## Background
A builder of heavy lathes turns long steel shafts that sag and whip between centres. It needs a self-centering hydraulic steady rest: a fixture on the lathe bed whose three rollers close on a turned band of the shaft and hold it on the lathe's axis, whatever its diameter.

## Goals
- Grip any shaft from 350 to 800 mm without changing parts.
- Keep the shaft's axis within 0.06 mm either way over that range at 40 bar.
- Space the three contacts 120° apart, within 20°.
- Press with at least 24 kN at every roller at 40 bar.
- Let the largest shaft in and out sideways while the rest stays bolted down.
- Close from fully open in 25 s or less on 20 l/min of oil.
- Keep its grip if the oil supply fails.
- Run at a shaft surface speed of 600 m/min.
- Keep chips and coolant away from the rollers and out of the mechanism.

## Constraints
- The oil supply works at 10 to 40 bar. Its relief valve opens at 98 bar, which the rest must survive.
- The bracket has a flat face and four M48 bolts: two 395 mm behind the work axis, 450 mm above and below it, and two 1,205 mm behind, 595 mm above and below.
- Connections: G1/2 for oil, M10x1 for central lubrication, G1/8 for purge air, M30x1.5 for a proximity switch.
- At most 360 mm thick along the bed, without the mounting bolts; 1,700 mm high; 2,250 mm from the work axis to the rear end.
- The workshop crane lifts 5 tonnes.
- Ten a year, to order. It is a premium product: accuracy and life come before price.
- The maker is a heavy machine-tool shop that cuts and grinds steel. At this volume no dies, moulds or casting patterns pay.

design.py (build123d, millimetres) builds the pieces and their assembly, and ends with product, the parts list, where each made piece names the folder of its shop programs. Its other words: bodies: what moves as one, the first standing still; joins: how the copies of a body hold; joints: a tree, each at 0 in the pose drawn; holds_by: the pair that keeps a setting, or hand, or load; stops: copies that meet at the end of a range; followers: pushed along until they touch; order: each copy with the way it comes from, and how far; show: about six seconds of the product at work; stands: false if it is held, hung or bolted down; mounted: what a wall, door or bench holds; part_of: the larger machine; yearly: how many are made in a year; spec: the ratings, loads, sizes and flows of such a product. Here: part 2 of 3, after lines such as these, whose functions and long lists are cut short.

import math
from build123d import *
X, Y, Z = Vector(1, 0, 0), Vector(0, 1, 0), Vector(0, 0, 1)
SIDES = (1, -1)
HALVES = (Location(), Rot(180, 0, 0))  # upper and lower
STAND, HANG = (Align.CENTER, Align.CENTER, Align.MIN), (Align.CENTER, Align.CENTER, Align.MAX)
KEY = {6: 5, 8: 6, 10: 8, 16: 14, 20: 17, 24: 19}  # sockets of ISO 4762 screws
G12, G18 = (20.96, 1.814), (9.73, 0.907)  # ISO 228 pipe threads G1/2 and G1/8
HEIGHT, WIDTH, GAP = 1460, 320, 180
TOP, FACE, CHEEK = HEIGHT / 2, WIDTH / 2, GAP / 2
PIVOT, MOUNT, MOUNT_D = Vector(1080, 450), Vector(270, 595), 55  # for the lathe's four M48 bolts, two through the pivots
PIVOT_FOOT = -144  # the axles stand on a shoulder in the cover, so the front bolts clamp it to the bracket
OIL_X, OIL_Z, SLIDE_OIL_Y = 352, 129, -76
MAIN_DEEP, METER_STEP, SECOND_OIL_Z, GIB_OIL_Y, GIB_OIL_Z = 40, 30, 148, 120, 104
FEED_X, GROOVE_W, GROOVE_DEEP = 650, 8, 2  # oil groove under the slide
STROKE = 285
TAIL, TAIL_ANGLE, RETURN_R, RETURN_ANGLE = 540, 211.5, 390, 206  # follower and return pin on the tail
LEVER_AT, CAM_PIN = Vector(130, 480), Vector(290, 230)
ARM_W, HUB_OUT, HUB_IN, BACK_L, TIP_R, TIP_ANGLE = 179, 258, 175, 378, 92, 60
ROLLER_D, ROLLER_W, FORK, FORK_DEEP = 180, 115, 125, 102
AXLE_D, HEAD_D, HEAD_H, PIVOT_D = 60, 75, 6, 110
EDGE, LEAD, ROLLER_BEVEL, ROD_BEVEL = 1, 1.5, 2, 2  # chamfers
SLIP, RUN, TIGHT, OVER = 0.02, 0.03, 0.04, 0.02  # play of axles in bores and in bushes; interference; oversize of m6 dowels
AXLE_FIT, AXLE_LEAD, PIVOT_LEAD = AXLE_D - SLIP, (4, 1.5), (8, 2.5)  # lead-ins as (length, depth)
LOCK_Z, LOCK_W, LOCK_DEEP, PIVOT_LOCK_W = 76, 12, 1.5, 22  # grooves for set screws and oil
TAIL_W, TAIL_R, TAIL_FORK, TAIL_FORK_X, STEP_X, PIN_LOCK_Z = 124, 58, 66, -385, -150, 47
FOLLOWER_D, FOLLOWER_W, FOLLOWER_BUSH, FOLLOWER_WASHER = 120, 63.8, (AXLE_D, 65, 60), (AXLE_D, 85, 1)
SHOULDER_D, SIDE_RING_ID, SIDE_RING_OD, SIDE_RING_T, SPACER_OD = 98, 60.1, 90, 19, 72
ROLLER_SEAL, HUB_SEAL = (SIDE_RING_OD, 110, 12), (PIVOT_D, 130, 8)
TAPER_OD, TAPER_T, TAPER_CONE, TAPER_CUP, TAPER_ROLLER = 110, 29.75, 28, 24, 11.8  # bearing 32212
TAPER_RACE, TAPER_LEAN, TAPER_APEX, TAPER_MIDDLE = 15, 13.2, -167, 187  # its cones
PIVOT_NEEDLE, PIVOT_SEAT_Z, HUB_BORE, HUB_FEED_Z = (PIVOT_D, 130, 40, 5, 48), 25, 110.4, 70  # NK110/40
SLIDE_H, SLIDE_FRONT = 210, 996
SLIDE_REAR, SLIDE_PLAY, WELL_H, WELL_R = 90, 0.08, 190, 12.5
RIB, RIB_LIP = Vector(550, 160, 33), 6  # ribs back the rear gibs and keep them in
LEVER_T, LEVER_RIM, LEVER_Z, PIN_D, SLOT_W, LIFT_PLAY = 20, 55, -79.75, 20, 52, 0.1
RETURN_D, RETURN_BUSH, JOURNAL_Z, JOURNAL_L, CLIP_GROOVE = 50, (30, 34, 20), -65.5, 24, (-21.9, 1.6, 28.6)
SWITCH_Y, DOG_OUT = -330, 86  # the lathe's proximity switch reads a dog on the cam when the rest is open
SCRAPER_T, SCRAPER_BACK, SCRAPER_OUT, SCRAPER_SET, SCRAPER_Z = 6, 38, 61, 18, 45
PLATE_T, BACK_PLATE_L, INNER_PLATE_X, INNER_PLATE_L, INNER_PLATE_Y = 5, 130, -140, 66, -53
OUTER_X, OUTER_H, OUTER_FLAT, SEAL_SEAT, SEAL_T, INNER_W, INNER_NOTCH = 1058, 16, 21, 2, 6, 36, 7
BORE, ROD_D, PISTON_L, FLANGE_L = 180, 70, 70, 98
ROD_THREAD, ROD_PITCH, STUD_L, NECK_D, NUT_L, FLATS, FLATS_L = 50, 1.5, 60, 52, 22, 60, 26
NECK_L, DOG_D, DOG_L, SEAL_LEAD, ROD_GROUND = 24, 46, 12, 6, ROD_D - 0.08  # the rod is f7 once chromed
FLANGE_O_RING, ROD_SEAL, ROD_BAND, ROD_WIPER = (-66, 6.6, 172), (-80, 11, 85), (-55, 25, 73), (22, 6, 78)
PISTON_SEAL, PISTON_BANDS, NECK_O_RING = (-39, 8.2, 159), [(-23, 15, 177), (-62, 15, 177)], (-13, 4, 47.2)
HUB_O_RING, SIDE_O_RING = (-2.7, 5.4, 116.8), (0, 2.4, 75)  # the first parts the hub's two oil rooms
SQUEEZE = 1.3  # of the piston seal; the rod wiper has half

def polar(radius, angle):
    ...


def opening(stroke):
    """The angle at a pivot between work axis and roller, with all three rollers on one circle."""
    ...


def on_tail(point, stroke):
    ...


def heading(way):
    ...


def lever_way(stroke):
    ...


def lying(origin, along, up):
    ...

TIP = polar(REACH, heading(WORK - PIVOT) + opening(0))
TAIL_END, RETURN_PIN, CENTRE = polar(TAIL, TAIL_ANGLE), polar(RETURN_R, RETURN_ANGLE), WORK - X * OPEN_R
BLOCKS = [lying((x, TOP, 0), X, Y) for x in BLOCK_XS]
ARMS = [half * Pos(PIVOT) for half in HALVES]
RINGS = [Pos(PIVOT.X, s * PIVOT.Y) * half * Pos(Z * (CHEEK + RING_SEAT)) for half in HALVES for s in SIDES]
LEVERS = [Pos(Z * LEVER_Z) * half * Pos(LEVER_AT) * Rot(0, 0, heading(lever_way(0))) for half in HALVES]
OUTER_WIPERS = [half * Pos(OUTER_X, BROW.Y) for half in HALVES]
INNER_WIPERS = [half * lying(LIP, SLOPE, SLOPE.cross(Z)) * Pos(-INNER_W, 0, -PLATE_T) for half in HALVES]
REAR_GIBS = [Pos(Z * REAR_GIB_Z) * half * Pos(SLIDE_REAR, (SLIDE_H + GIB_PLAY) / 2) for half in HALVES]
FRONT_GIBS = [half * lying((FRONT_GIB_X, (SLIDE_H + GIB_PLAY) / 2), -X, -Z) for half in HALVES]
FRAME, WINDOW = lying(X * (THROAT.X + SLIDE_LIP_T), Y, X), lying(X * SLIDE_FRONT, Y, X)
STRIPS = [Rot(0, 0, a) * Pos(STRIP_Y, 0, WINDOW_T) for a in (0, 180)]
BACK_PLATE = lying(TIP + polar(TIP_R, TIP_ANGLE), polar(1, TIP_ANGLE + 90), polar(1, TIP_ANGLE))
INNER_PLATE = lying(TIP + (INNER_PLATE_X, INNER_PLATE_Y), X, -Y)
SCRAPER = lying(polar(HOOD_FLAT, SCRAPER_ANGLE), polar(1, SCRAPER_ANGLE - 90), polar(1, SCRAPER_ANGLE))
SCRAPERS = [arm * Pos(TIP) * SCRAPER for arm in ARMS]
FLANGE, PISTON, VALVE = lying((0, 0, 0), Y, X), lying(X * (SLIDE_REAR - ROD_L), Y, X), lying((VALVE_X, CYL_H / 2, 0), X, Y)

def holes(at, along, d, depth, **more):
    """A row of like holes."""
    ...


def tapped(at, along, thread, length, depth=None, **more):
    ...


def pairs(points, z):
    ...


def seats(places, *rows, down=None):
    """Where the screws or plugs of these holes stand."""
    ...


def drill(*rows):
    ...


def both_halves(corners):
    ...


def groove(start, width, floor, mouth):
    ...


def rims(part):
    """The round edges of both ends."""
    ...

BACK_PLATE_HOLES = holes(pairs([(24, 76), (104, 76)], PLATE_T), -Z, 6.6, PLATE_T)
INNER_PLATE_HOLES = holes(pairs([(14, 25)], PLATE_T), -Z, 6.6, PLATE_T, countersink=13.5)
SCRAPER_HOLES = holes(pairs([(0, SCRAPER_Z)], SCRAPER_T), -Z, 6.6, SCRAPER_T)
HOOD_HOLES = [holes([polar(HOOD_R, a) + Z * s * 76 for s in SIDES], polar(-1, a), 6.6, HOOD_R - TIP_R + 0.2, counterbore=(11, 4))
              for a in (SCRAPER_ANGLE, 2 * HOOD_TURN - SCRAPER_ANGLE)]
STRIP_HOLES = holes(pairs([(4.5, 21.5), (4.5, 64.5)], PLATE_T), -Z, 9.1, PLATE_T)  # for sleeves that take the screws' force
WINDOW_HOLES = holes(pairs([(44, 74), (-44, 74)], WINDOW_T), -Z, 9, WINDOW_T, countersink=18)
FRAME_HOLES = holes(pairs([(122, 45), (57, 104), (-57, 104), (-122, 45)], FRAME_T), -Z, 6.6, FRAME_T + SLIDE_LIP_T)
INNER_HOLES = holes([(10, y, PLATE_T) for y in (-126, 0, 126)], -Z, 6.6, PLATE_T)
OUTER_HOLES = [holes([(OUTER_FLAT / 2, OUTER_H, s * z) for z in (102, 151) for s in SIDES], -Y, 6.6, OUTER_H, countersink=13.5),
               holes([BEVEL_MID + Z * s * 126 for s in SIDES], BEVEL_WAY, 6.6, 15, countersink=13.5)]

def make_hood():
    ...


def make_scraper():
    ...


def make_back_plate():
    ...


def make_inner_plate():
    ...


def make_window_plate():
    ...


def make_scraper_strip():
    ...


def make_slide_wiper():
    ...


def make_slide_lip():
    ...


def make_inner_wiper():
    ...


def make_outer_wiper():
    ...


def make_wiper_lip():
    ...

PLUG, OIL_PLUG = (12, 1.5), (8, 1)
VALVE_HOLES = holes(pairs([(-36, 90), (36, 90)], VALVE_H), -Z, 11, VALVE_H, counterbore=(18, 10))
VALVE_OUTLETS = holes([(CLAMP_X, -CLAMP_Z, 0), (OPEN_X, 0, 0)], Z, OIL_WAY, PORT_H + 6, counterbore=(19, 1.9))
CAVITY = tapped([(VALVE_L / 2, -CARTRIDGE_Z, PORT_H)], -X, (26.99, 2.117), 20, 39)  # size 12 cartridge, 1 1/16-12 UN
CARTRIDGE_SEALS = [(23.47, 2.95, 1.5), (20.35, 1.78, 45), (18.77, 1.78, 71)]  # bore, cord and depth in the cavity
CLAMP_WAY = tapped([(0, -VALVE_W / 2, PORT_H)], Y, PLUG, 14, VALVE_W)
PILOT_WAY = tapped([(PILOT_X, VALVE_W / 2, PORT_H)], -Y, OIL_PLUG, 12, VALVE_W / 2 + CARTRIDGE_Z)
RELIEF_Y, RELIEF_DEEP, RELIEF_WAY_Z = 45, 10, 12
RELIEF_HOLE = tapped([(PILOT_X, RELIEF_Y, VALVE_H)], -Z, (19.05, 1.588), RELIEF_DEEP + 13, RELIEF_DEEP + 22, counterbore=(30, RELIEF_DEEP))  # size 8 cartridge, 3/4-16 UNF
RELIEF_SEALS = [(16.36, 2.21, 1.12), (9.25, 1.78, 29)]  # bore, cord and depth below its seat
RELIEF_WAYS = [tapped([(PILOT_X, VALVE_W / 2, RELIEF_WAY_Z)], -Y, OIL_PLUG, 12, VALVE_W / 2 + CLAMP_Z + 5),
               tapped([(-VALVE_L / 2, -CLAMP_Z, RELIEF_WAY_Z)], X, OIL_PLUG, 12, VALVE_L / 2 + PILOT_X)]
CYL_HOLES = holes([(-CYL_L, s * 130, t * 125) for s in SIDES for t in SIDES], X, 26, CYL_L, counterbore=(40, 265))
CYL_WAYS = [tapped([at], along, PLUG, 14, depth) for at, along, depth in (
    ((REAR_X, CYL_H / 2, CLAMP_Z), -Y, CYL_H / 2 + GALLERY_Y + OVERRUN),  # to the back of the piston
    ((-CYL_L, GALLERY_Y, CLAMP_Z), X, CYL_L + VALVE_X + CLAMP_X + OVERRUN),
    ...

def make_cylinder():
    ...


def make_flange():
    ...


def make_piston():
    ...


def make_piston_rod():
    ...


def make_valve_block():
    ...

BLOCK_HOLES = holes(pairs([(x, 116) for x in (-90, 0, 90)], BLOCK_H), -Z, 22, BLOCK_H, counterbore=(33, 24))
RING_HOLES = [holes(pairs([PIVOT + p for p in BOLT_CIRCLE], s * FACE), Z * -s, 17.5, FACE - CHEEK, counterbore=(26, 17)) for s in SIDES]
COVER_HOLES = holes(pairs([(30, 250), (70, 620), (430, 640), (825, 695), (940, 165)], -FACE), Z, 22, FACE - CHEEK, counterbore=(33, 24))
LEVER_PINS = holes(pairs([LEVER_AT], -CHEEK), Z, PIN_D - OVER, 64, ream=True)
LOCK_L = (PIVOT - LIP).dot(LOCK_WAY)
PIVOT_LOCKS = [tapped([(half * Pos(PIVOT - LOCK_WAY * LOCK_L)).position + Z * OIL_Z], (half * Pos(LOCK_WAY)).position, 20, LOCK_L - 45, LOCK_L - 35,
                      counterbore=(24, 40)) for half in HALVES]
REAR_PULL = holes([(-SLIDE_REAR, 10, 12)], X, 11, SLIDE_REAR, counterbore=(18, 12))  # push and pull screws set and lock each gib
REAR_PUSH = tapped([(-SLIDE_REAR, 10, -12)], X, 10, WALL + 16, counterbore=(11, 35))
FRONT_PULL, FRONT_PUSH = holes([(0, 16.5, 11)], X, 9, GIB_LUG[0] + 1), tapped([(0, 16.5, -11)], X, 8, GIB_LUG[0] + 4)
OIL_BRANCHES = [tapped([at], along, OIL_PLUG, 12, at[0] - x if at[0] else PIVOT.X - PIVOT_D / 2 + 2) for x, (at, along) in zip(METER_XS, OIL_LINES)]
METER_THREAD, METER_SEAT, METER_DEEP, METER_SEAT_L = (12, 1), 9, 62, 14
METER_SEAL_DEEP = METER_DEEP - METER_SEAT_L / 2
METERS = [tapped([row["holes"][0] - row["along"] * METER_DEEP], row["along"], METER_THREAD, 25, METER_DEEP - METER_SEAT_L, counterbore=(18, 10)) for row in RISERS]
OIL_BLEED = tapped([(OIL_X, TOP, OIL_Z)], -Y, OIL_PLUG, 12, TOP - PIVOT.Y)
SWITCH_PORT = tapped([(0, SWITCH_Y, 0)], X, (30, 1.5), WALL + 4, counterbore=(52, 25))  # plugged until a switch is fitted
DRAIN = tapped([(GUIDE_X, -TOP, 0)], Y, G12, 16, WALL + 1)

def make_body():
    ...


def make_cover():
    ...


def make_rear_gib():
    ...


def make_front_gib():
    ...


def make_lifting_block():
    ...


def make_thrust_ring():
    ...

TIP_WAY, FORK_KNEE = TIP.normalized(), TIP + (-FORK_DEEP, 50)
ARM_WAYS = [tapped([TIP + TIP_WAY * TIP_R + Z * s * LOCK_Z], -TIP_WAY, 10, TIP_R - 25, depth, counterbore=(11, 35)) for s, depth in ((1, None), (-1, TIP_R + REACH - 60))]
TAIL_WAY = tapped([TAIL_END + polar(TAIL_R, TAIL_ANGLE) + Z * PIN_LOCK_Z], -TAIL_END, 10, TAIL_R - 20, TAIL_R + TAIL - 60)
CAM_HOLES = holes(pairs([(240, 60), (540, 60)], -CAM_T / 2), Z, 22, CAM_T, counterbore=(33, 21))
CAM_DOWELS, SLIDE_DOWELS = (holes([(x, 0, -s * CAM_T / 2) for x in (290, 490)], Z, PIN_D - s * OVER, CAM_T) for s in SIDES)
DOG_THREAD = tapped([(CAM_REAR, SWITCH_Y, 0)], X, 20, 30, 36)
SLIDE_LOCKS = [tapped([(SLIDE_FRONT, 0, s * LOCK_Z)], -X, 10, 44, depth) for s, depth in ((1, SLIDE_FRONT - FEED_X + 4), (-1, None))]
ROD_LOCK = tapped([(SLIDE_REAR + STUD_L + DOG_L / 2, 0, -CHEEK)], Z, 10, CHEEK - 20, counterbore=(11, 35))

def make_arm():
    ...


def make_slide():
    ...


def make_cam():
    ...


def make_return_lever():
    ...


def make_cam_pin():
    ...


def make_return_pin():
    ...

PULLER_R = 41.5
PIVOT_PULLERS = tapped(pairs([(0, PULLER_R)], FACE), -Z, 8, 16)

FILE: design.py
PIVOT_WAYS = [tapped([(PULLER_R, 0, FACE)], -Z, 6, 12, FACE - HUB_FEED_Z + 3),
              tapped([(-PULLER_R, 0, PIVOT_FOOT)], Z, 6, 12, SECOND_OIL_Z - PIVOT_FOOT + 3)]  # to the hub's far half
PIVOT_FEEDS = [holes([(s * PIVOT_D / 2, 0, z) for z in (inlet, s * HUB_FEED_Z)], X * -s, 4, PIVOT_D / 2 - PULLER_R, countersink=5.5)
               for s, inlet in zip(SIDES, (OIL_Z, SECOND_OIL_Z))]
AXLE_FEEDS = holes([(0, AXLE_D / 2, z) for z in (LOCK_Z - 3.5, 0, 3.5 - LOCK_Z)], -Y, 4, AXLE_D / 2)
AXLE_WAY = tapped([Z * (ARM_W / 2 + HEAD_H)], -Z, 12, 23, ARM_W / 2 + HEAD_H + LOCK_Z, countersink=27)
CENTRE_WAY = tapped([Z * ARM_W / 2], -Z, OIL_PLUG, 10, ARM_W / 2 + LOCK_Z)
PIN_FEEDS = holes([(0, AXLE_D / 2, z) for z in (PIN_LOCK_Z, 0)], -Y, 4, AXLE_D / 2)  # on the unloaded side
PIN_FLAT = 0.5  # leads the oil from that hole to both ends of the bush
PIN_WAY = tapped([Z * TAIL_W / 2], -Z, OIL_PLUG, 10, TAIL_W / 2 + 3)
AXLE_GROOVES = [(s * LOCK_Z - LOCK_W / 2, LOCK_W, AXLE_D - 2 * LOCK_DEEP) for s in SIDES]
PIVOT_GROOVES = [(z - width / 2, width, PIVOT_D - 2 * LOCK_DEEP) for z, width in ((OIL_Z, PIVOT_LOCK_W), (SECOND_OIL_Z, 6))]
PIN_GROOVE = (PIN_LOCK_Z - LOCK_W / 2, LOCK_W, AXLE_D - 2 * LOCK_DEEP)
CUP_Z = FORK / 2 - SIDE_RING_T - TAPER_T
SPACER_L, SPACER_GROOVE = 2 * (CUP_Z + TAPER_T - TAPER_CONE), (-GROOVE_W / 2, GROOVE_W, AXLE_D + 2 * LOCK_DEEP)
SPACER_HOLES = [holes([Y * s * SPACER_OD / 2], Y * -s, 4, 8) for s in SIDES]
ROLLER_INSIDE = both_halves([(TAPER_OD / 2 + 0.5, -ROLLER_W / 2), ((TAPER_OD - TIGHT) / 2, LEAD - ROLLER_W / 2), ((TAPER_OD - TIGHT) / 2, -CUP_Z), (SHOULDER_D / 2, -CUP_Z)])


def make_roller():
    with BuildPart() as roller:
        Cylinder(ROLLER_D / 2, ROLLER_W)
        chamfer(rims(roller), ROLLER_BEVEL)
        add(revolved((0, -ROLLER_W / 2), *ROLLER_INSIDE, (0, ROLLER_W / 2)), mode=Mode.SUBTRACT)
    return roller.part


def make_side_ring():
    """The seal runs on it; it is ground to fill the fork, and an O-ring closes it against the bearing"""
    with BuildPart() as side:
        Cylinder(SIDE_RING_OD / 2, SIDE_RING_T, align=STAND)
        chamfer(rims(side), ROLLER_BEVEL)
        Hole(SIDE_RING_ID / 2)
        groove(*SIDE_O_RING, AXLE_D)
    return side.part


def make_bearing_spacer():
    """Ground to the length that sets the taper bearings' play"""
    with BuildPart() as spacer:
        Cylinder(SPACER_OD / 2, SPACER_L)
        Hole(SIDE_RING_ID / 2)
        groove(*SPACER_GROOVE, AXLE_D)
        drill(*SPACER_HOLES)
    return spacer.part


def shaft(d, low, high, lead):
    with BuildPart() as pin:
        with Locations(Z * low):
            Cylinder(d / 2, high - low, align=STAND)
        chamfer(rims(pin)[0], *lead, reference=pin.faces().filter_by(GeomType.CYLINDER)[0])
        chamfer(rims(pin)[-1], EDGE)
    return pin.part


def axle(head, way):
    with BuildPart() as pin:
        if head:
            with Locations(Z * ARM_W / 2):
                Cylinder(HEAD_D / 2, head, align=STAND)
            chamfer(rims(pin)[-1], EDGE)
        add(shaft(AXLE_FIT, -ARM_W / 2, ARM_W / 2 + head, AXLE_LEAD))
        for sizes in AXLE_GROOVES:
            groove(*sizes, AXLE_D)
        drill(way, AXLE_FEEDS)
    return pin.part


def make_roller_axle():
    return axle(HEAD_H, AXLE_WAY)


def make_centre_axle():
    return axle(0, CENTRE_WAY)


def make_pivot_axle():
    with BuildPart() as pin:
        add(shaft(PIVOT_D - SLIP, PIVOT_FOOT, FACE, PIVOT_LEAD))
        Hole(MOUNT_D / 2)
        chamfer(rims(pin).sort_by(SortBy.RADIUS)[:2], EDGE)
        for sizes in PIVOT_GROOVES:
            groove(*sizes, PIVOT_D)
        drill(PIVOT_PULLERS, *PIVOT_WAYS, *PIVOT_FEEDS)
    return pin.part


def bushed_roller(d, width, bush):
    with BuildPart() as roller:
        Cylinder(d / 2, width)
        Hole(bush[1] / 2)  # H7, the seat of an ISO 3547 bush
        chamfer(rims(roller), EDGE)
    return roller.part


def make_follower():
    return bushed_roller(FOLLOWER_D, FOLLOWER_W, FOLLOWER_BUSH)


def make_return_roller():
    return bushed_roller(RETURN_D, RETURN_BUSH[2], RETURN_BUSH)


def make_follower_pin():
    with BuildPart() as pin:
        add(shaft(AXLE_D - RUN, -TAIL_W / 2, TAIL_W / 2, AXLE_LEAD))
        groove(*PIN_GROOVE, AXLE_D)
        with Locations(Y * AXLE_D / 2):
            Box(AXLE_D, 2 * PIN_FLAT, FOLLOWER_W, mode=Mode.SUBTRACT)
        drill(PIN_WAY, PIN_FEEDS)
    return pin.part


# ---------------------------------------------------------------- Bought parts
def ring(inside, outside, width):
    with BuildPart() as tube:
        Cylinder(outside / 2, width, align=STAND)
        Hole(inside / 2)
    return tube.part


def hexagon(across, start, length):
    with BuildPart() as prism:
        with BuildSketch(Plane.XY.offset(start)):
            RegularPolygon(across / 2, 6, major_radius=False)
        extrude(amount=length)
    return prism.part


def screw(d, length, head="cap"):
    """A hexagon socket screw with a cap, button or countersunk head, or with none."""
    top = {"cap": d, "button": 0.55 * d}.get(head, 0)
    with BuildPart() as part:
        Cylinder(d / 2, length, align=HANG)
        chamfer(part.edges().sort_by(Axis.Z)[0], 0.6)
        if head == "countersunk":
            Cone(d / 2, 1.12 * d, 0.62 * d, align=HANG)
        elif head:
            Cylinder((1.75 * d if head == "button" else {6: 10, 8: 13, 10: 16}.get(d, 1.5 * d)) / 2, top, align=STAND)
            fillet(part.edges().sort_by(Axis.Z)[-1], (0.5 if head == "button" else 0.1) * d)
        add(hexagon(KEY[d] if head == "cap" else round((0.6 if head else 0.5) * d), top, -0.45 * d), mode=Mode.SUBTRACT)
    return part.part


def o_ring(bore, cord):
    with BuildPart() as seal:
        Torus((bore + cord) / 2, cord / 2)
    return seal.part


def revolved(*section):
    with BuildPart() as part:
        with BuildSketch(Plane.XZ):
            Polygon(*section, align=None)
        revolve(axis=Axis.Z)
    return part.part


def seal_in(start, width, floor, runs_on):
    """A seal or guide band in its groove."""
    return Pos(0, 0, start + 0.1) * ring(min(floor, runs_on), max(floor, runs_on), width - 0.2)


def guide_band(start, *sizes):
    with BuildPart() as band:
        add(seal_in(0, *sizes))
        Box(BORE, 4, BORE, align=(Align.MIN, Align.CENTER, Align.CENTER), mode=Mode.SUBTRACT)
    return Pos(0, 0, start) * band.part


def make_rod_seal():
    lip = [(0.3, 1), (0.12, 1), (-0.07, 0.82), (0.05, 0.4), (0.02, 0.06), (0.07, 0)]
    section = [(0.5, 0.55), *lip, *[(1 - u, v) for u, v in reversed(lip)]]
    return revolved(*[(ROD_D / 2 + u * (ROD_SEAL[2] - ROD_D) / 2, 10 * v) for u, v in section])


def shaft_seal(shaft_d, outside, width):
    """Its lip points to +Z."""
    case = [(0.93, 0), (1, 0.1), (1, 0.9), (0.93, 1), (0.76, 1), (0.72, 0.28)]
    lip = [(0.3, 0.28), (0.25, 0.42), (0.4, 0.62), (0.36, 0.88), (0.23, 0.95), (0, 0.72), (0.2, 0.28), (0.22, 0)]
    return revolved(*[(shaft_d / 2 + u * (outside - shaft_d) / 2, v * width) for u, v in case + lip])


def wrapped_bush(bore, outside, length):
    """It is sold oversize, and its seat closes it to the nominal sizes."""
    bore, outside = bore + TIGHT, outside + TIGHT
    with BuildPart() as bush:
        Cylinder(outside / 2, length, align=STAND)
        chamfer(rims(bush), EDGE, EDGE * math.tan(math.radians(20)), reference=bush.faces().filter_by(GeomType.CYLINDER)[0])
        Hole(bore / 2)
        chamfer(rims(bush).sort_by(SortBy.RADIUS)[:2], 0.1 * (outside - bore))
        with Locations((0, -outside / 2)):
            Box(0.1 + 0.008 * outside, outside, 3 * length, mode=Mode.SUBTRACT)  # the joint
    return Pos(0, 0, -length / 2) * bush.part


def make_circlip():
    r = CLIP_GROOVE[2] / 2
    with BuildPart() as clip:
        with BuildSketch():
            Circle(r + 5)
            Rectangle(12.2, 2 * r, align=(Align.CENTER, Align.MAX), mode=Mode.INTERSECT)  # the lugs
            with Locations((0, 0.7)):
                Circle(r + 2.8)
            Circle(r, mode=Mode.SUBTRACT)
            Rectangle(4.2, 2 * r, align=(Align.CENTER, Align.MAX), mode=Mode.SUBTRACT)
            with Locations(*[(s * 4.1, -r - 2.5) for s in SIDES]):
                Circle(1, mode=Mode.SUBTRACT)
        extrude(amount=1.5)
    return clip.part


def make_thin_nut():
    with BuildPart() as nut:
        add(hexagon(30, 0, 10))
        Hole(DOG_THREAD["tap"] / 2)
    return nut.part


def needle_cup(bore, outside, width, needle, count):
    wall = (outside - bore) / 2 - needle
    with BuildPart() as cup:
        Cylinder(outside / 2, width)
        fillet(rims(cup), 0.8)
        Cylinder(outside / 2 - wall, width - 2 * wall, mode=Mode.SUBTRACT)
        Hole(bore / 2 + 0.2 * needle)  # the lips keep the cage in
        groove(-2, 4, outside - 2, outside)  # oil groove and hole
        drill(holes([polar(outside / 2, TAIL_ANGLE)], -TAIL_END, 3, wall + 1))
    return Pos(0, 0, width / 2) * cup.part


def needle_cage(bore, outside, width, needle, count):
    middle, room = (bore + needle) / 2, width - (outside - bore - 2 * needle)
    with BuildPart() as cage:
        Cylinder(middle + 0.25 * needle, room - 0.2)
        Hole(middle - 0.2 * needle)
        with PolarLocations(middle, count):
            Cylinder(needle / 2 - 0.01, room - 0.4 * needle - 0.6)
    return Pos(0, 0, width / 2) * cage.part


def make_bearing_cup():
    slope = math.tan(math.radians(TAPER_RACE))
    with BuildPart() as cup:
        Cylinder(TAPER_OD / 2, TAPER_CUP, align=STAND)
        fillet(rims(cup)[0], 1.5)
        Cone(0.04 - TAPER_APEX * slope, 0.04 + (TAPER_CUP - TAPER_APEX) * slope, TAPER_CUP, align=STAND, mode=Mode.SUBTRACT)
    return cup.part


def make_bearing_cone():
    half, long = math.radians(TAPER_RACE - TAPER_LEAN), 0.68 * TAPER_CONE
    low, high = TAPER_T - 0.87 * TAPER_CONE, TAPER_T - 0.19 * TAPER_CONE  # the raceway lies between two ribs
    r_low, r_high = ((z - TAPER_APEX) * math.tan(math.radians(TAPER_LEAN) - half) + 0.05 for z in (low, high))
    small_rib, large_rib = r_low + 0.12 * TAPER_ROLLER, r_high + 0.35 * TAPER_ROLLER
    cage, flare = (AXLE_D + TAPER_OD) / 4 + 0.2 * TAPER_ROLLER, 0.41 * TAPER_CONE * math.tan(math.radians(TAPER_LEAN))
    with BuildPart() as cone:
        with Locations((0, 0, (low + high) / 2)):
            for radius, mode in ((cage, Mode.ADD), (cage - 0.12 * TAPER_ROLLER, Mode.SUBTRACT)):
                Cone(radius - flare, radius + flare, 0.82 * TAPER_CONE, mode=mode)
        with PolarLocations(0, 19), Locations(Pos(0, 0, TAPER_APEX) * Rot(0, TAPER_LEAN, 0) * Pos(0, 0, TAPER_MIDDLE)):
            Cone((TAPER_MIDDLE - long / 2) * math.tan(half), (TAPER_MIDDLE + long / 2) * math.tan(half), long)
        add(revolved((AXLE_D / 2, TAPER_T - TAPER_CONE), (small_rib, TAPER_T - TAPER_CONE), (small_rib, low), (r_low, low), (r_high, high),
                     (large_rib, high), (large_rib, TAPER_T), (AXLE_D / 2, TAPER_T)))
        fillet(cone.edges().filter_by(GeomType.CIRCLE).group_by(Axis.Z)[-1].sort_by(SortBy.RADIUS)[0], 2)
    return cone.part


def make_dowel(length):
    with BuildPart() as pin:
        Cylinder((PIN_D + OVER) / 2, length, align=STAND)
        chamfer(rims(pin), EDGE)
    return pin.part


def make_lock_nut():
    with BuildPart() as nut:
        add(ring(ROD_THREAD, 70, 14))
        with PolarLocations(35, 3):
            Box(5, 6, 14, align=STAND, mode=Mode.SUBTRACT)
    return nut.part


def make_check_valve():
    with BuildPart() as valve:
        add(revolved((0, -55), (6, -55), (6, -76), (11.05, -76), (11.05, -67), (9, -65), (9, -48), (11.85, -48), (11.85, -42), (10, -40), (10, -15),
                     (CAVITY["tap"] / 2, -15), (CAVITY["tap"] / 2, -5.5), (11.9, -4), (11.9, 0), (17, 0), (17, 50), (0, 50)))
        for bore, _, deep in CARTRIDGE_SEALS[1:]:
            groove(-deep - 1.2, 2.4, bore + 0.65, CAVITY["d"])
        add(hexagon(41, 0, 42))
        add(hexagon(36, 50, 55))
        with Locations((0, 0, -55)):
            Cylinder(4, 30, rotation=(90, 0, 0), mode=Mode.SUBTRACT)
    return valve.part


def make_relief_valve():
    """Drawn shut; pulling its knob lifts it off its seat."""
    r, (bore, _, deep) = RELIEF_HOLE["tap"] / 2, RELIEF_SEALS[1]
    with BuildPart() as valve:
        add(revolved((0, -24), (2.5, -24), (2.5, -34), (6.3, -34), (6.3, -24.5), (5.5, -23.5), (5.5, -12), (r, -12), (r, -4.2), (8.3, -3), (8.3, 0),
                     (12, 0), (12, 32), (5, 32), (5, 42), (14, 42), (14, 52), (0, 52)))
        groove(-deep - 1.2, 2.4, bore + 0.65, RELIEF_HOLE["d"])
        add(hexagon(27, 12, 12))
        with Locations((0, 0, -18)):
            Cylinder(2, 12, rotation=(90, 0, 0), mode=Mode.SUBTRACT)
    return valve.part


def make_metering_valve():
    with BuildPart() as valve:
        add(revolved((0, -28), (1.5, -28), (1.5, -50), (4.45, -50), (4.45, -40), (3.5, -39), (3.5, -12), (6, -12), (6, 0), (8, 0), (8, 8), (0, 8)))
        groove(8.8 - METER_SEAL_DEEP, 2.4, 6.2, METER_SEAT)  # its O-ring parts the main from the metered line
        add(hexagon(6, 8, -5), mode=Mode.SUBTRACT)
        with Locations((0, 0, 10 - MAIN_DEEP)):
            Cylinder(1, 10, rotation=(90, 0, 0), mode=Mode.SUBTRACT)
    return valve.part


REST = lying((0, 0, TOP), -Y, -X)  # upright, the arms toward -y


def put(piece, places):
    return [REST * at * piece for at in places]


def mirrored(places, z):
    """Two places, back to back, z to each side."""
    return [at * half * Pos(0, 0, z) for at in places for half in HALVES]


if __name__ == "__main__":
    home = [Pos()]
    pivots = [Pos(p) for p in pairs([PIVOT], 0)]
    tips = [arm * Pos(TIP) for arm in ARMS]
    rollers = [*[Pos(tip.position) for tip in tips], Pos(CENTRE)]
    tails = [arm * Pos(TAIL_END) for arm in ARMS]
    studs = [Pos(p) for p in pairs([CAM_PIN, on_tail(RETURN_PIN, 0)], JOURNAL_Z)]
    returns = [at * Pos(0, 0, -0.15 - RETURN_BUSH[2] / 2) for at in studs]
    cartridge = VALVE * lying(CAVITY["holes"][0], Y, X)
    head_seal, pilot_seal, nose_seal = (REST * cartridge * Pos(0, 0, -deep) * o_ring(bore, cord) for bore, cord, deep in CARTRIDGE_SEALS)
    axle_floor = AXLE_D / 2 - LOCK_DEEP
    assembly = Compound(children=[
        REST * make_body(),  # Body-1
        REST * make_cover(),  # Cover-1
        *put(make_rear_gib(), REAR_GIBS),  # Rear gib
        *put(make_front_gib(), FRONT_GIBS),  # Front gib
        *put(make_lifting_block(), BLOCKS),  # Lifting block
        *put(make_thrust_ring(), RINGS),  # Thrust ring
        *put(make_pivot_axle(), pivots),  # Pivot axle
        *put(make_arm(), ARMS),  # Arm
        REST * make_slide(),  # Slide-1
        REST * make_cam(),  # Cam-1
        *put(make_return_lever(), LEVERS),  # Return lever
        *put(make_cam_pin(), studs[:2]),  # Cam pin
        *put(make_return_pin(), studs[2:]),  # Return pin
        *put(make_return_roller(), returns),  # Return roller
        *put(make_follower(), tails),  # Follower
        *put(make_follower_pin(), tails),  # Follower pin
        *put(make_roller(), rollers),  # Roller
        *put(make_side_ring(), mirrored(rollers, CUP_Z + TAPER_T)),  # Side ring
        *put(make_bearing_spacer(), rollers),  # Bearing spacer
        *put(make_roller_axle(), rollers[:2]),  # Roller axle
        *put(make_centre_axle(), rollers[2:]),  # Centre axle
        *put(make_hood(), tips),  # Hood
        *put(make_scraper(), SCRAPERS),  # Scraper
        *put(make_back_plate(), [arm * BACK_PLATE for arm in ARMS]),  # Back plate
        *put(make_inner_plate(), [arm * INNER_PLATE for arm in ARMS]),  # Inner plate
        REST * WINDOW * make_window_plate(),  # Window plate-1
        *put(make_scraper_strip(), [WINDOW * at for at in STRIPS]),  # Scraper strip
        REST * FRAME * make_slide_wiper(),  # Slide wiper-1
        REST * FRAME * make_slide_lip(),  # Slide lip-1
        *put(make_inner_wiper(), INNER_WIPERS),  # Inner wiper
        *put(make_outer_wiper(), OUTER_WIPERS),  # Outer wiper
        *put(make_wiper_lip(), [at * lying(Y * SEAL_SEAT, X, -Y) for at in OUTER_WIPERS]),  # Wiper lip
        REST * make_cylinder(),  # Cylinder-1
        REST * FLANGE * make_flange(),  # Flange-1
        REST * PISTON * make_piston(),  # Piston-1
        REST * PISTON * make_piston_rod(),  # Piston rod-1
        REST * VALVE * make_valve_block(),  # Valve block-1
        *put(make_bearing_cup(), mirrored(rollers, CUP_Z)),  # Roller bearing cup
        *put(make_bearing_cone(), mirrored(rollers, CUP_Z)),  # Roller bearing cone
        *put(needle_cup(*PIVOT_NEEDLE), mirrored(ARMS, PIVOT_SEAT_Z)),  # Pivot bearing ring
        *put(needle_cage(*PIVOT_NEEDLE), mirrored(ARMS, PIVOT_SEAT_Z)),  # Pivot bearing needles
        *put(HALVES[1] * shaft_seal(*HUB_SEAL), mirrored(ARMS, ARM_W / 2 - 0.5)),  # Hub seal
        *put(o_ring(PIVOT_D, 4), ARMS),  # Hub O-ring
        *put(shaft_seal(*ROLLER_SEAL), mirrored(rollers, ROLLER_W / 2 - ROLLER_SEAL[2])),  # Roller seal
        *put(o_ring(68, 3), mirrored(rollers, CUP_Z + TAPER_T + SIDE_O_RING[1] / 2)),  # Side O-ring
        *put(wrapped_bush(*FOLLOWER_BUSH), tails),  # Follower bush
        *put(ring(*FOLLOWER_WASHER), mirrored(tails, TAIL_FORK / 2 - FOLLOWER_WASHER[2])),  # Follower washer
        *put(wrapped_bush(*RETURN_BUSH), returns),  # Return bush
        *put(Pos(0, 0, CLIP_GROOVE[0]) * make_circlip(), studs),  # Circlip
        REST * PISTON * Pos(0, 0, -PISTON_L - 14) * make_lock_nut(),  # Piston nut-1
        REST * PISTON * seal_in(*PISTON_SEAL, BORE + 2 * SQUEEZE),  # Piston seal-1
        *[REST * PISTON * guide_band(*band, BORE - 0.06) for band in PISTON_BANDS],  # Piston guide band
        REST * PISTON * Pos(0, 0, NECK_O_RING[0] + NECK_O_RING[1] / 2) * o_ring(47, 3),  # Piston O-ring-1
        REST * FLANGE * Pos(0, 0, FLANGE_O_RING[0] + FLANGE_O_RING[1] / 2) * o_ring(172, 5),  # Flange O-ring-1
        REST * FLANGE * Pos(0, 0, ROD_SEAL[0] + ROD_SEAL[1]) * HALVES[1] * make_rod_seal(),  # Rod seal-1
        REST * FLANGE * guide_band(*ROD_BAND, ROD_D),  # Rod guide band-1
        REST * FLANGE * seal_in(*ROD_WIPER, ROD_D - SQUEEZE),  # Rod wiper-1
        REST * cartridge * make_check_valve(),  # Check valve-1
        head_seal,  # Head O-ring-1
        pilot_seal,  # Pilot O-ring-1
        nose_seal,  # Nose O-ring-1
        *put(make_relief_valve(), seats([VALVE], RELIEF_HOLE)),  # Relief valve
        *put(o_ring(*RELIEF_SEALS[0][:2]), seats([VALVE], RELIEF_HOLE, down=RELIEF_DEEP + RELIEF_SEALS[0][2])),  # Relief head O-ring
        *put(o_ring(*RELIEF_SEALS[1][:2]), seats([VALVE], RELIEF_HOLE, down=RELIEF_DEEP + RELIEF_SEALS[1][2])),  # Relief nose O-ring
        *put(o_ring(14, 2.5), seats([VALVE], VALVE_OUTLETS, down=0.95)),  # Valve O-ring
        *put(make_metering_valve(), seats(home, *METERS)),  # Metering valve
        *put(o_ring(6, 1.8), seats(home, *METERS, down=METER_SEAL_DEEP)),  # Meter O-ring
        *put(make_dowel(60), [Pos(p + Z * 2) for p in LEVER_PINS["holes"]]),  # Lever pin
        *put(make_dowel(100), [Pos(p + Z * 10) for p in CAM_DOWELS["holes"]]),  # Cam dowel
        *put(screw(20, 110), seats(home, DOG_THREAD, down=-DOG_OUT)),  # Switch dog
        *put(make_thin_nut(), seats(home, DOG_THREAD)),  # Dog nut
        *put(screw(10, 100), seats(REAR_GIBS, REAR_PULL)),  # Rear gib screw
        *put(screw(10, 60, None), seats(REAR_GIBS, REAR_PUSH, down=SLIDE_REAR - 60)),  # Rear gib set screw
        *put(screw(8, 35), seats(FRONT_GIBS, FRONT_PULL)),  # Front gib screw
        *put(screw(8, 20, None), seats(FRONT_GIBS, FRONT_PUSH)),  # Front gib set screw
        *put(screw(20, 80), seats(home, COVER_HOLES)),  # Cover screw
        *put(screw(20, 80), seats(BLOCKS, BLOCK_HOLES)),  # Block screw
        *put(screw(20, 80), seats(home, CAM_HOLES)),  # Cam screw
        *put(screw(16, 50), seats(home, *RING_HOLES)),  # Ring screw
        *put(screw(24, 300), seats(home, CYL_HOLES)),  # Cylinder screw
        *put(screw(10, 70), seats([VALVE], VALVE_HOLES)),  # Valve screw
        *put(screw(6, 35), seats(tips, *HOOD_HOLES)),  # Hood screw
        *put(screw(6, 16), seats(SCRAPERS, SCRAPER_HOLES, down=-1.6)),  # Scraper screw
        *put(ring(6.4, 12, 1.6), seats(SCRAPERS, SCRAPER_HOLES)),  # Scraper washer
        *put(screw(6, 16), seats([arm * BACK_PLATE for arm in ARMS], BACK_PLATE_HOLES)),  # Back plate screw
        *put(screw(6, 16, "countersunk"), seats([arm * INNER_PLATE for arm in ARMS], INNER_PLATE_HOLES)),  # Inner plate screw
        *put(screw(8, 30, "countersunk"), seats([WINDOW], WINDOW_HOLES)),  # Window screw
        *put(screw(6, 16, "button"), seats([WINDOW * at for at in STRIPS], STRIP_HOLES)),  # Strip screw
        *put(ring(6.2, 9, PLATE_T), seats([WINDOW * at for at in STRIPS], STRIP_HOLES, down=PLATE_T)),  # Strip sleeve
        *put(screw(6, 16, "button"), seats([FRAME], FRAME_HOLES)),  # Slide wiper screw
        *put(screw(6, 12), seats(INNER_WIPERS, INNER_HOLES)),  # Inner wiper screw
        *put(screw(6, 25, "countersunk"), seats(OUTER_WIPERS, *OUTER_HOLES)),  # Outer wiper screw
        *put(screw(20, 80, None), seats(home, *PIVOT_LOCKS, down=LOCK_L - PIVOT_D / 2 + LOCK_DEEP - 80)),  # Pivot set screw
        *put(screw(10, 25, None), seats(ARMS, *ARM_WAYS, down=TIP_R - axle_floor - 25)),  # Axle set screw
        *put(screw(10, 25, None), seats(home, *SLIDE_LOCKS, down=SLIDE_FRONT - CENTRE.X - axle_floor - 25)),  # Axle set screw
        *put(screw(10, 25, None), seats(ARMS, TAIL_WAY, down=TAIL_R - axle_floor - 25)),  # Pin set screw
        *put(screw(10, 25, None), seats(home, ROD_LOCK, down=CHEEK - DOG_D / 2 - 25)),  # Rod set screw
        *put(screw(6, 8, None), seats(pivots, *PIVOT_WAYS, down=2)),  # Pivot plug
        *put(screw(12, 20, "countersunk"), seats(rollers[:2], AXLE_WAY)),  # Axle cap screw
        *put(screw(8, 8, None), seats(tails, PIN_WAY) + seats(rollers[2:], CENTRE_WAY)),  # Axle plug
        *put(screw(8, 8, None), seats(home, *OIL_BRANCHES, OIL_BLEED) + seats([VALVE], PILOT_WAY, *RELIEF_WAYS)),  # Oil plug
        *put(screw(12, 10, None), seats(home, *CYL_WAYS) + seats([VALVE], CLAMP_WAY)),  # Pressure plug
        *put(screw(G12[0], 10, None), seats(home, DRAIN, down=1)),  # Drain plug
        *put(screw(30, 12, None), seats(home, SWITCH_PORT)),  # Switch plug
    ])


def spot(point):
    return list((REST * Pos(point)).position)


def way(direction, at=Pos()):
    return list((REST * at * Pos(direction)).position - (REST * at).position)


def copies(name, count, batch=1):
    """The batch-th run of count copies."""
    return [f"{name}-{count * (batch - 1) + k + 1}" for k in range(count)]


def fit(names, side, travel, at=Pos()):
    return {"put": [names] if isinstance(names, str) else names, "from": way(side, at), "travel": travel}


def aside(name, first, *steps):
    return {"group": name, "steps": [{"put": [first]}, *steps]}


def both_ends(names, n, travel, at=Pos()):
    return [fit([f"{name}-{2 * n - 1 + k}" for name in names], Z * s, travel, at) for k, s in enumerate(SIDES)]


def roller_unit(n):
    """The seals' lips point outward: they keep coolant out and let spent oil past."""
    return aside(f"roller {n}", f"Roller-{n}", fit(f"Bearing spacer-{n}", Z, 90), *both_ends(["Roller bearing cup", "Roller bearing cone"], n, 60),
                 *[step for name in ("Side O-ring", "Side ring", "Roller seal") for step in both_ends([name], n, 30)])


def return_unit(n):
    return aside(f"return {n}", f"Return roller-{n}", fit(f"Return bush-{n}", -Z, 30))


def on_stud(n):
    return [fit(f"@return {n}", -Z, 40), fit(f"Circlip-{n}", -Z, 20)]


def arm_unit(n):
    at = ARMS[n - 1]
    return [roller_unit(n), return_unit(n + 2),
            aside(f"follower {n}", f"Follower-{n}", fit(f"Follower bush-{n}", Z, 80), *both_ends(["Follower washer"], n, 20, at)),
            aside(f"arm {n}", f"Arm-{n}", fit(f"Hub O-ring-{n}", Z, 110), *both_ends(["Pivot bearing ring", "Pivot bearing needles"], n, 90, at),
                  *both_ends(["Hub seal"], n, 20, at), fit(f"@follower {n}", -X, 160), fit(f"Follower pin-{n}", Z, 170, at), fit(f"Axle plug-{n}", Z, 20, at),
                  fit(f"Pin set screw-{n}", -TAIL_WAY["along"], 50, at), fit(f"Return pin-{n}", -Z, 80), *on_stud(n + 2),
                  fit(f"@roller {n}", X, 220), fit(f"Roller axle-{n}", Z, 200), fit(f"Axle cap screw-{n}", Z, 30),
                  fit(copies("Axle set screw", 2, n), TIP_WAY, 80, at),
                  fit(f"Inner plate-{n}", -Y, 60, at), fit(copies("Inner plate screw", 2, n), -Y, 40, at),
                  fit(f"Hood-{n}", X, 90), *[fit(copies("Hood screw", 2, 2 * n - 1 + k), -row["along"], 50, at) for k, row in enumerate(HOOD_HOLES)],
                  fit(f"Back plate-{n}", Z, 50, at * BACK_PLATE), fit(copies("Back plate screw", 4, n), Z, 40, at * BACK_PLATE),
                  *[fit(copies(name, count, n), Z, 40, at * SCRAPER) for name, count in (("Scraper", 1), ("Scraper washer", 2), ("Scraper screw", 2))]),
            fit(f"@arm {n}", -Z, 260)]


def members(counts, batch=1):
    return [copy for name, count in counts.items() for copy in copies(name, count, batch)]


def made(material, finish, *names):
    return {name: {"folder": name.lower().replace(" ", "_"), "material": material, "finish": finish} for name in names}


def bought(what, *names, **more):
    return {name: {"bought": what, **more} for name in names}


def thread(size, pitch, start, end, male=True):
    return {"male": male, "d": size, "pitch": pitch, "from": [0, 0, start], "to": [0, 0, end]}


def hinge(name, on, at, **more):
    return {"name": name, "type": "hinge", "on": on, "moves": name, "at": spot(at.position), "axis": way(-Z, at), **more}


STEEL, GREY, BLUE_GREY, BRIGHT = "#bebfbe steel", "#8a8b8d steel", "#92989d steel", "#dad8d6 steel"
BLACK, BRASS = "#585c5f blackened steel", "#d2b984 brass"
CASE_STEEL, BEARING_STEEL = "case-hardening steel 16MnCr5", "bearing steel 100Cr6"
ON_ARM = {"Arm": 1, "Pivot bearing ring": 2, "Hub seal": 2, "Hub O-ring": 1, "Follower pin": 1, "Follower washer": 2, "Pin set screw": 1, "Return pin": 1,
          "Roller axle": 1, "Axle cap screw": 1, "Hood": 1, "Hood screw": 4,
          "Scraper screw": 2, "Scraper washer": 2, "Back plate": 1, "Back plate screw": 4, "Inner plate": 1, "Inner plate screw": 2}
ON_AXLE = {"Roller bearing cone": 2, "Bearing spacer": 1, "Side ring": 2, "Side O-ring": 2, "Axle plug": 1, "Axle set screw": 2}
ON_SLIDE = {"Slide": 1, "Cam": 1, "Cam screw": 4, "Cam dowel": 2, "Cam pin": 2, "Circlip": 2, "Switch dog": 1, "Dog nut": 1, "Centre axle": 1,
            "Window plate": 1, "Window screw": 4, "Scraper strip": 2, "Strip screw": 8, "Strip sleeve": 8, "Rod set screw": 1, "Piston rod": 1, "Piston": 1,
            "Piston nut": 1, "Piston seal": 1, "Piston guide band": 2, "Piston O-ring": 1}
ON_ROLLER, ON_FOLLOWER = {"Roller": 1, "Roller bearing cup": 2, "Roller seal": 2}, {"Follower": 1, "Follower bush": 1}
ON_RETURN = {"Return roller": 1, "Return bush": 1}
BOTH = ((1, "upper"), (2, "lower"))
SWING, LEVER_SWING = math.ceil(opening(0) - opening(STROKE)), math.ceil(heading(lever_way(STROKE)) - heading(lever_way(0)))
WORKING_BAR, HIGHEST_BAR, ROLLER_NEWTONS = 40, 98, 32000
ARM_NEWTONS, CENTRE_NEWTONS = 92000, 84000  # at the highest pressure, on the largest and on the smallest work
THRUST = WORKING_BAR / 10 * math.pi * BORE**2 / 4

product = {
    "name": "Self-centring hydraulic steady rest, 350 to 800 mm",
    "yearly": 10,

    "pieces": {
        **made("steel C45", STEEL, "Body", "Cover", "Valve block", "Bearing spacer", "Flange"),
        **made("steel C45", GREY, "Cylinder", "Lifting block"),
        **made("steel C45", BLACK, "Hood", "Window plate"),
        **made("mild steel S235", BLACK, "Back plate", "Inner plate"),
        **made("stainless steel 304", STEEL, "Slide wiper"),
        **made(CASE_STEEL, BLUE_GREY, "Arm", "Cam"),
        **made("alloy steel 42CrMo4", BLUE_GREY, "Slide"),
        **made(CASE_STEEL, GREY, "Pivot axle"),
        **made(CASE_STEEL, BRIGHT, "Roller axle", "Centre axle", "Follower pin"),
        **made(BEARING_STEEL, BRIGHT, "Roller", "Side ring", "Follower", "Return roller"),
        **made("alloy steel 42CrMo4", GREY, "Return lever", "Cam pin", "Return pin", "Piston"),
        **made("alloy steel 42CrMo4", "chrome", "Piston rod"),
        **made("bronze CuSn12", "bronze", "Thrust ring", "Rear gib", "Front gib"),
        **made("brass C260", BRASS, "Inner wiper"),
        **made("brass C360", BRASS, "Outer wiper"),
        **made("acetal (POM)", "#3c3f42 plastic", "Scraper", "Scraper strip"),
        **made("felt", "black felt", "Wiper lip"),
        **made("rubber PU", "black rubber", "Slide lip"),
        **bought("taper roller bearing 32212, 60 x 110 x 29.75", "Roller bearing cup", "Roller bearing cone", material=BEARING_STEEL, finish=STEEL),
        **bought("needle roller bearing NK110/40, 110 x 130 x 40", "Pivot bearing ring", "Pivot bearing needles", material=BEARING_STEEL, finish=STEEL),
        **bought("wrapped composite bush 60 x 65 x 60", "Follower bush", material="steel, lined with bronze and PTFE", finish=GREY),
        **bought("wrapped composite bush 30 x 34 x 20", "Return bush", material="steel, lined with bronze and PTFE", finish=GREY),
        **bought("axial bearing washer AS 6085, 60 x 85 x 1, hardened", "Follower washer", material="spring steel", finish=STEEL),
        **bought("shaft circlip DIN 471 30 x 1.5, groove 28.6 x 1.6", "Circlip", material="spring steel", finish=BLACK, flexible=True),
        **bought("rotary shaft seal 90 x 110 x 12, type A, nbr", "Roller seal", material="rubber NBR", finish="black rubber"),
        **bought("rotary shaft seal 110 x 130 x 8, type A, nbr", "Hub seal", material="rubber NBR", finish="black rubber"),
        **bought("precision lock nut M50 x 1.5, 70 x 14, radial screws", "Piston nut", material="alloy steel 42CrMo4", finish=BLACK,
                 threads=[thread(ROD_THREAD, ROD_PITCH, 0, 14, male=False)]),
        **bought("piston seal 180 x 159 x 8, glide ring on NBR O-ring, 400 bar", "Piston seal", material="rubber NBR", finish="black rubber"),
        **bought("split guide band 180 x 177 x 15", "Piston guide band", material="PTFE", finish="brown plastic", flexible=True),
        **bought("split guide band 70 x 73 x 25", "Rod guide band", material="PTFE", finish="brown plastic", flexible=True),
        **bought("hydraulic rod seal 70 x 85 x 10, polyurethane u-cup, 400 bar", "Rod seal", material="rubber PU", finish="blue"),
        **bought("rod wiper seal 70 x 78 x 6", "Rod wiper", material="rubber NBR", finish="black rubber"),
        **bought("ORING 47x3", "Piston O-ring", material="rubber NBR"),
        **bought("ORING 172x5", "Flange O-ring", material="rubber NBR"),
        **bought("ORING 14x2.5", "Valve O-ring", material="rubber NBR"),
        **bought("ORING 110x4", "Hub O-ring", material="rubber NBR"),
        **bought("ORING 68x3", "Side O-ring", material="rubber NBR"),
        **bought("ORING 6x1.8", "Meter O-ring", material="rubber NBR"),
        **bought("ORING 23.47x2.95", "Head O-ring", material="rubber NBR"),
        **bought("ORING 20.35x1.78", "Pilot O-ring", material="rubber NBR"),
        **bought("ORING 18.77x1.78", "Nose O-ring", material="rubber NBR"),
        **bought("ORING 16.36x2.21", "Relief head O-ring", material="rubber NBR"),
        **bought("ORING 9.25x1.78", "Relief nose O-ring", material="rubber NBR"),
        **bought("pilot-operated check valve cartridge, size 12, 1 1/16-12 UN, 350 bar", "Check valve", material="steel", finish="zinc steel",
                 threads=[thread(CAVITY["tap"], CAVITY["pitch"], -5.5, -15)]),
        **bought("pressure relief valve cartridge with hand release, size 8, 3/4-16 UNF, 50 to 140 bar", "Relief valve", material="steel", finish="zinc steel",
                 threads=[thread(RELIEF_HOLE["tap"], RELIEF_HOLE["pitch"], -4.2, -12)]),
        **bought("oil metering valve cartridge M12x1, 0.4 cm3, 50 bar", "Metering valve", material="brass", finish=BRASS, threads=[thread(*METER_THREAD, 0, -12)]),
        **bought("hardened dowel pin 20 m6 x 60, steel, ISO 8734", "Lever pin", material="hardened steel, 60 HRC", finish=STEEL),
        **bought("hardened dowel pin 20 m6 x 100, steel, ISO 8734", "Cam dowel", material="hardened steel, 60 HRC", finish=STEEL),
        **bought("ISO4762 M24x300", "Cylinder screw"),
        **bought("ISO4762 M20x80", "Cover screw", "Block screw", "Cam screw", finish=BLACK),
        **bought("ISO4762 M16x50", "Ring screw", finish=GREY),
        **bought("ISO4762 M20x110", "Switch dog", finish=BLACK),
        **bought("ISO4035 M20", "Dog nut", finish=BLACK),
        **bought("ISO4762 M10x100", "Rear gib screw", finish=BLACK),
        **bought("ISO4762 M10x70", "Valve screw", finish=GREY),
        **bought("ISO4762 M8x35", "Front gib screw", finish=BLACK),
        **bought("ISO4762 M6x35", "Hood screw", finish=BLACK),
        **bought("ISO4762 M6x16", "Scraper screw", "Back plate screw", finish=BLACK),
        **bought("ISO4762 M6x12", "Inner wiper screw", material="brass", finish=BRASS),
        **bought("steel spacer sleeve 6.2 x 9 x 5", "Strip sleeve", material="steel", finish="zinc steel"),
        **bought("ISO7089 M6", "Scraper washer", finish=BLACK),
        **bought("ISO10642 M12x20", "Axle cap screw", finish=BRIGHT),
        **bought("ISO10642 M8x30", "Window screw", finish=BLACK),
        **bought("ISO10642 M6x25", "Outer wiper screw", material="brass", finish=BRASS),
        **bought("ISO10642 M6x16", "Inner plate screw", finish=BLACK),
        **bought("ISO7380 M6x16", "Strip screw", finish=BLACK),
        **bought("ISO7380 M6x16", "Slide wiper screw", finish=GREY),
        **bought("ISO4026 M20x80", "Pivot set screw"),
        **bought("ISO4026 M10x25", "Axle set screw", "Pin set screw", "Rod set screw"),
        **bought("ISO4026 M10x60", "Rear gib set screw"),
        **bought("ISO4026 M8x20", "Front gib set screw"),
        **bought("ISO4026 M6x8", "Pivot plug"),
        **bought("taper screw plug DIN906 M8x1, steel, hexagon socket 4", "Oil plug", "Axle plug", material="steel", finish=BLACK, threads=[thread(*OIL_PLUG, 0, -8)]),
        **bought("taper screw plug DIN906 M12x1.5, steel, hexagon socket 6", "Pressure plug", material="steel", finish=BLACK, threads=[thread(*PLUG, 0, -10)]),
        **bought("taper screw plug DIN906 R1/2, steel, hexagon socket 10", "Drain plug", material="steel", finish=BLACK, threads=[thread(*G12, 0, -10)]),
        **bought("taper screw plug DIN906 M30x1.5, steel, hexagon socket 17", "Switch plug", material="steel", finish=BLACK, threads=[thread(30, 1.5, 0, -12)]),
    },
    "bodies": {
        "frame": ["Body-1"],
        "slide": members(ON_SLIDE) + members(ON_AXLE, 3),
        "centre roller": members(ON_ROLLER, 3),
        **{f"{side} arm": members(ON_ARM | ON_AXLE, n) + [f"Circlip-{n + 2}"] for n, side in BOTH},
        **{f"{side} roller": members(ON_ROLLER, n) for n, side in BOTH},
        **{f"{side} follower": members(ON_FOLLOWER, n) for n, side in BOTH},
        **{f"{side} cam roller": members(ON_RETURN, n) for n, side in BOTH},
        **{f"{side} tail roller": members(ON_RETURN, n + 2) for n, side in BOTH},
        **{f"{side} scraper": [f"Scraper-{n}"] for n, side in BOTH},
        **{f"{side} lever": [f"Return lever-{n}"] for n, side in BOTH},
    },
    "joins": [  # screws, set screws and plugs are also set in thread-locking sealant
        *[[part, f"Roller-{n}", "press"] for n in (1, 2, 3) for part in members({"Roller bearing cup": 2, "Roller seal": 2}, n)],
        ["Rod seal-1", "Flange-1", "press"],  # folded into a closed groove, where it springs tight
        *[[f"Hub O-ring-{n}", f"Arm-{n}", "press"] for n in (1, 2)],  # likewise
        *[[f"Follower bush-{n}", f"Follower-{n}", "press"] for n in (1, 2)],
        *[[f"Return bush-{n}", f"Return roller-{n}", "press"] for n in (1, 2, 3, 4)],
        *[[part, f"Arm-{n}", "press"] for n in (1, 2) for part in members({"Pivot bearing ring": 2, "Hub seal": 2, "Return pin": 1}, n)],
        *[[pin, "Body-1", "press"] for pin in members({"Lever pin": 2, "Pivot axle": 2})],
        *[[pin, "Cam-1", "press"] for pin in members({"Cam pin": 2, "Cam dowel": 2})],
        *[[f"Wiper lip-{n}", f"Outer wiper-{n}", "glue"] for n in (1, 2)],
    ],
    "joints": [
        {"name": "clamp", "type": "slide", "on": "frame", "moves": "slide", "at": spot(CENTRE), "axis": way(X), "range": [0, STROKE], "holds_by": "load"},
        hinge("centre roller", "slide", Pos(CENTRE)),
        *[hinge(f"{side} arm", "frame", ARMS[n - 1], range=[0, SWING]) for n, side in BOTH],
        *[hinge(f"{side} roller", f"{side} arm", ARMS[n - 1] * Pos(TIP)) for n, side in BOTH],
        *[hinge(f"{side} follower", f"{side} arm", ARMS[n - 1] * Pos(TAIL_END)) for n, side in BOTH],
        *[hinge(f"{side} cam roller", "slide", Pos(Z * LEVER_Z) * HALVES[n - 1] * Pos(CAM_PIN)) for n, side in BOTH],
        *[hinge(f"{side} tail roller", f"{side} arm", Pos(Z * LEVER_Z) * ARMS[n - 1] * Pos(RETURN_PIN)) for n, side in BOTH],
        *[hinge(f"{side} lever", "frame", LEVERS[n - 1], range=[-LEVER_SWING, 0]) for n, side in BOTH],
        *[{"name": f"{side} scraper", "type": "slide", "on": f"{side} arm", "moves": f"{side} scraper", "at": spot(at.position), "axis": way(-X, at),
           "range": [0, SCRAPER_SET], "holds_by": [f"Scraper washer-{2 * n}", f"Scraper-{n}"]} for (n, side), at in zip(BOTH, SCRAPERS)],
    ],
    "stops": [{"joint": "clamp", "at": 0, "between": ["Piston-1", "Cylinder-1"]}, {"joint": "clamp", "at": STROKE, "between": ["Piston-1", "Flange-1"]},
              *[{"joint": f"{side} scraper", "at": at, "between": [f"Scraper-{n}", f"Scraper screw-{2 * n}"]} for n, side in BOTH for at in (0, SCRAPER_SET)]],
    "followers": [{"joint": f"{side} {joint}", "between": pair, "toward": sense} for n, side in BOTH for joint, pair, sense in (
        ("arm", [f"Follower-{n}", "Cam-1"], -1), ("lever", [f"Return lever-{n}", f"Return roller-{n + 2}"], 1))],
    "order": [
        {"put": ["Body-1"]}, *[fit(f"Oil plug-{k}", -row["along"], 20) for k, row in enumerate([*OIL_BRANCHES, OIL_BLEED], 1)],
        fit("Drain plug-1", -Y, 20), fit("Switch plug-1", -X, 50),
        *[step for k, row in enumerate(METERS, 1) for step in (
            aside(f"meter {k}", f"Metering valve-{k}", fit(f"Meter O-ring-{k}", row["along"], 15)), fit(f"@meter {k}", -row["along"], 80))],
        fit(members({"Thrust ring": 2, "Lever pin": 2}), -Z, 230), fit(copies("Ring screw", 12), Z, 80),
        *[step for n in (1, 2) for step in (aside(f"pivot {n}", f"Pivot axle-{n}", *both_ends(["Pivot plug"], n, 20)), fit(f"@pivot {n}", -Z, 280))],
        *[{"put": [f"Rear gib-{n}"], "path": [way(Y * -s * 2 * RIB_LIP), way(-Z * WIDTH)]} for n, s in enumerate(SIDES, 1)],
        fit(members({"Rear gib screw": 2, "Rear gib set screw": 2}), -X, 130),
        *[fit(f"Pivot set screw-{k + 1}", -row["along"], 110) for k, row in enumerate(PIVOT_LOCKS)],
        roller_unit(3), return_unit(1), return_unit(2),
        aside("slide", "Slide-1", fit("@roller 3", X, 200), fit("Centre axle-1", Z, 200), fit("Axle plug-3", Z, 20), fit(copies("Axle set screw", 2, 3), X, 70),
              fit("Cam-1", -Z, 140), fit(members({"Cam dowel": 2, "Cam screw": 4, "Cam pin": 2}), -Z, 190), *on_stud(1), *on_stud(2),
              fit("Dog nut-1", -X, 20), fit("Switch dog-1", -X, 50)),
        fit("@slide", -Z, 220), *arm_unit(1), *arm_unit(2), fit(copies("Return lever", 2), -Z, 60),
        aside("flange", "Flange-1", fit("Rod guide band-1", -X, 90), fit("Rod seal-1", -X, 50), fit("Rod wiper-1", X, 30), fit("Flange O-ring-1", -X, 60)),
        aside("piston", "Piston-1", fit("Piston seal-1", X, 60), fit("Piston guide band-1", X, 40), fit("Piston guide band-2", -X, 40)),
        aside("rod", "Piston rod-1", fit("@flange", -X, 520), fit("Piston O-ring-1", -X, 90), fit("@piston", -X, 110), fit("Piston nut-1", -X, 40)),
        fit("@rod", -X, 180), fit("Rod set screw-1", -Z, 80),  # before the cover, while a spanner reaches the flats
        aside("cover", "Cover-1", fit(copies("Thrust ring", 2, 2), Z, 40), fit(copies("Ring screw", 12, 2), -Z, 80)),
        fit("@cover", -Z, 80), fit(copies("Cover screw", 10), -Z, 120),
        fit(copies("Front gib", 2), X, 120), fit(members({"Front gib screw": 2, "Front gib set screw": 2}), X, 70),
        aside("cylinder", "Cylinder-1", *[fit(f"Pressure plug-{k + 1}", -row["along"], 20) for k, row in enumerate(CYL_WAYS)]),
        fit("@cylinder", -X, 500), fit(copies("Cylinder screw", 4), -X, 580), fit(copies("Valve O-ring", 2), Y, 20),
        aside("cartridge", "Check valve-1", *[fit(f"{name} O-ring-1", -X, 90) for name in ("Head", "Pilot", "Nose")]),
        aside("relief", "Relief valve-1", *[fit(f"Relief {end} O-ring-1", -Y, 60) for end in ("head", "nose")]),
        aside("valve", "Valve block-1", fit("@cartridge", X, 150), fit("Pressure plug-8", Z, 20), fit(["Oil plug-9", "Oil plug-10"], -Z, 20),
              fit("Oil plug-11", -X, 20), fit("@relief", Y, 60)),
        fit("@valve", Y, 60), fit(copies("Valve screw", 4), Y, 90),
        fit("Slide lip-1", X, 50), fit("Slide wiper-1", X, 50), fit(copies("Slide wiper screw", 8), X, 50),
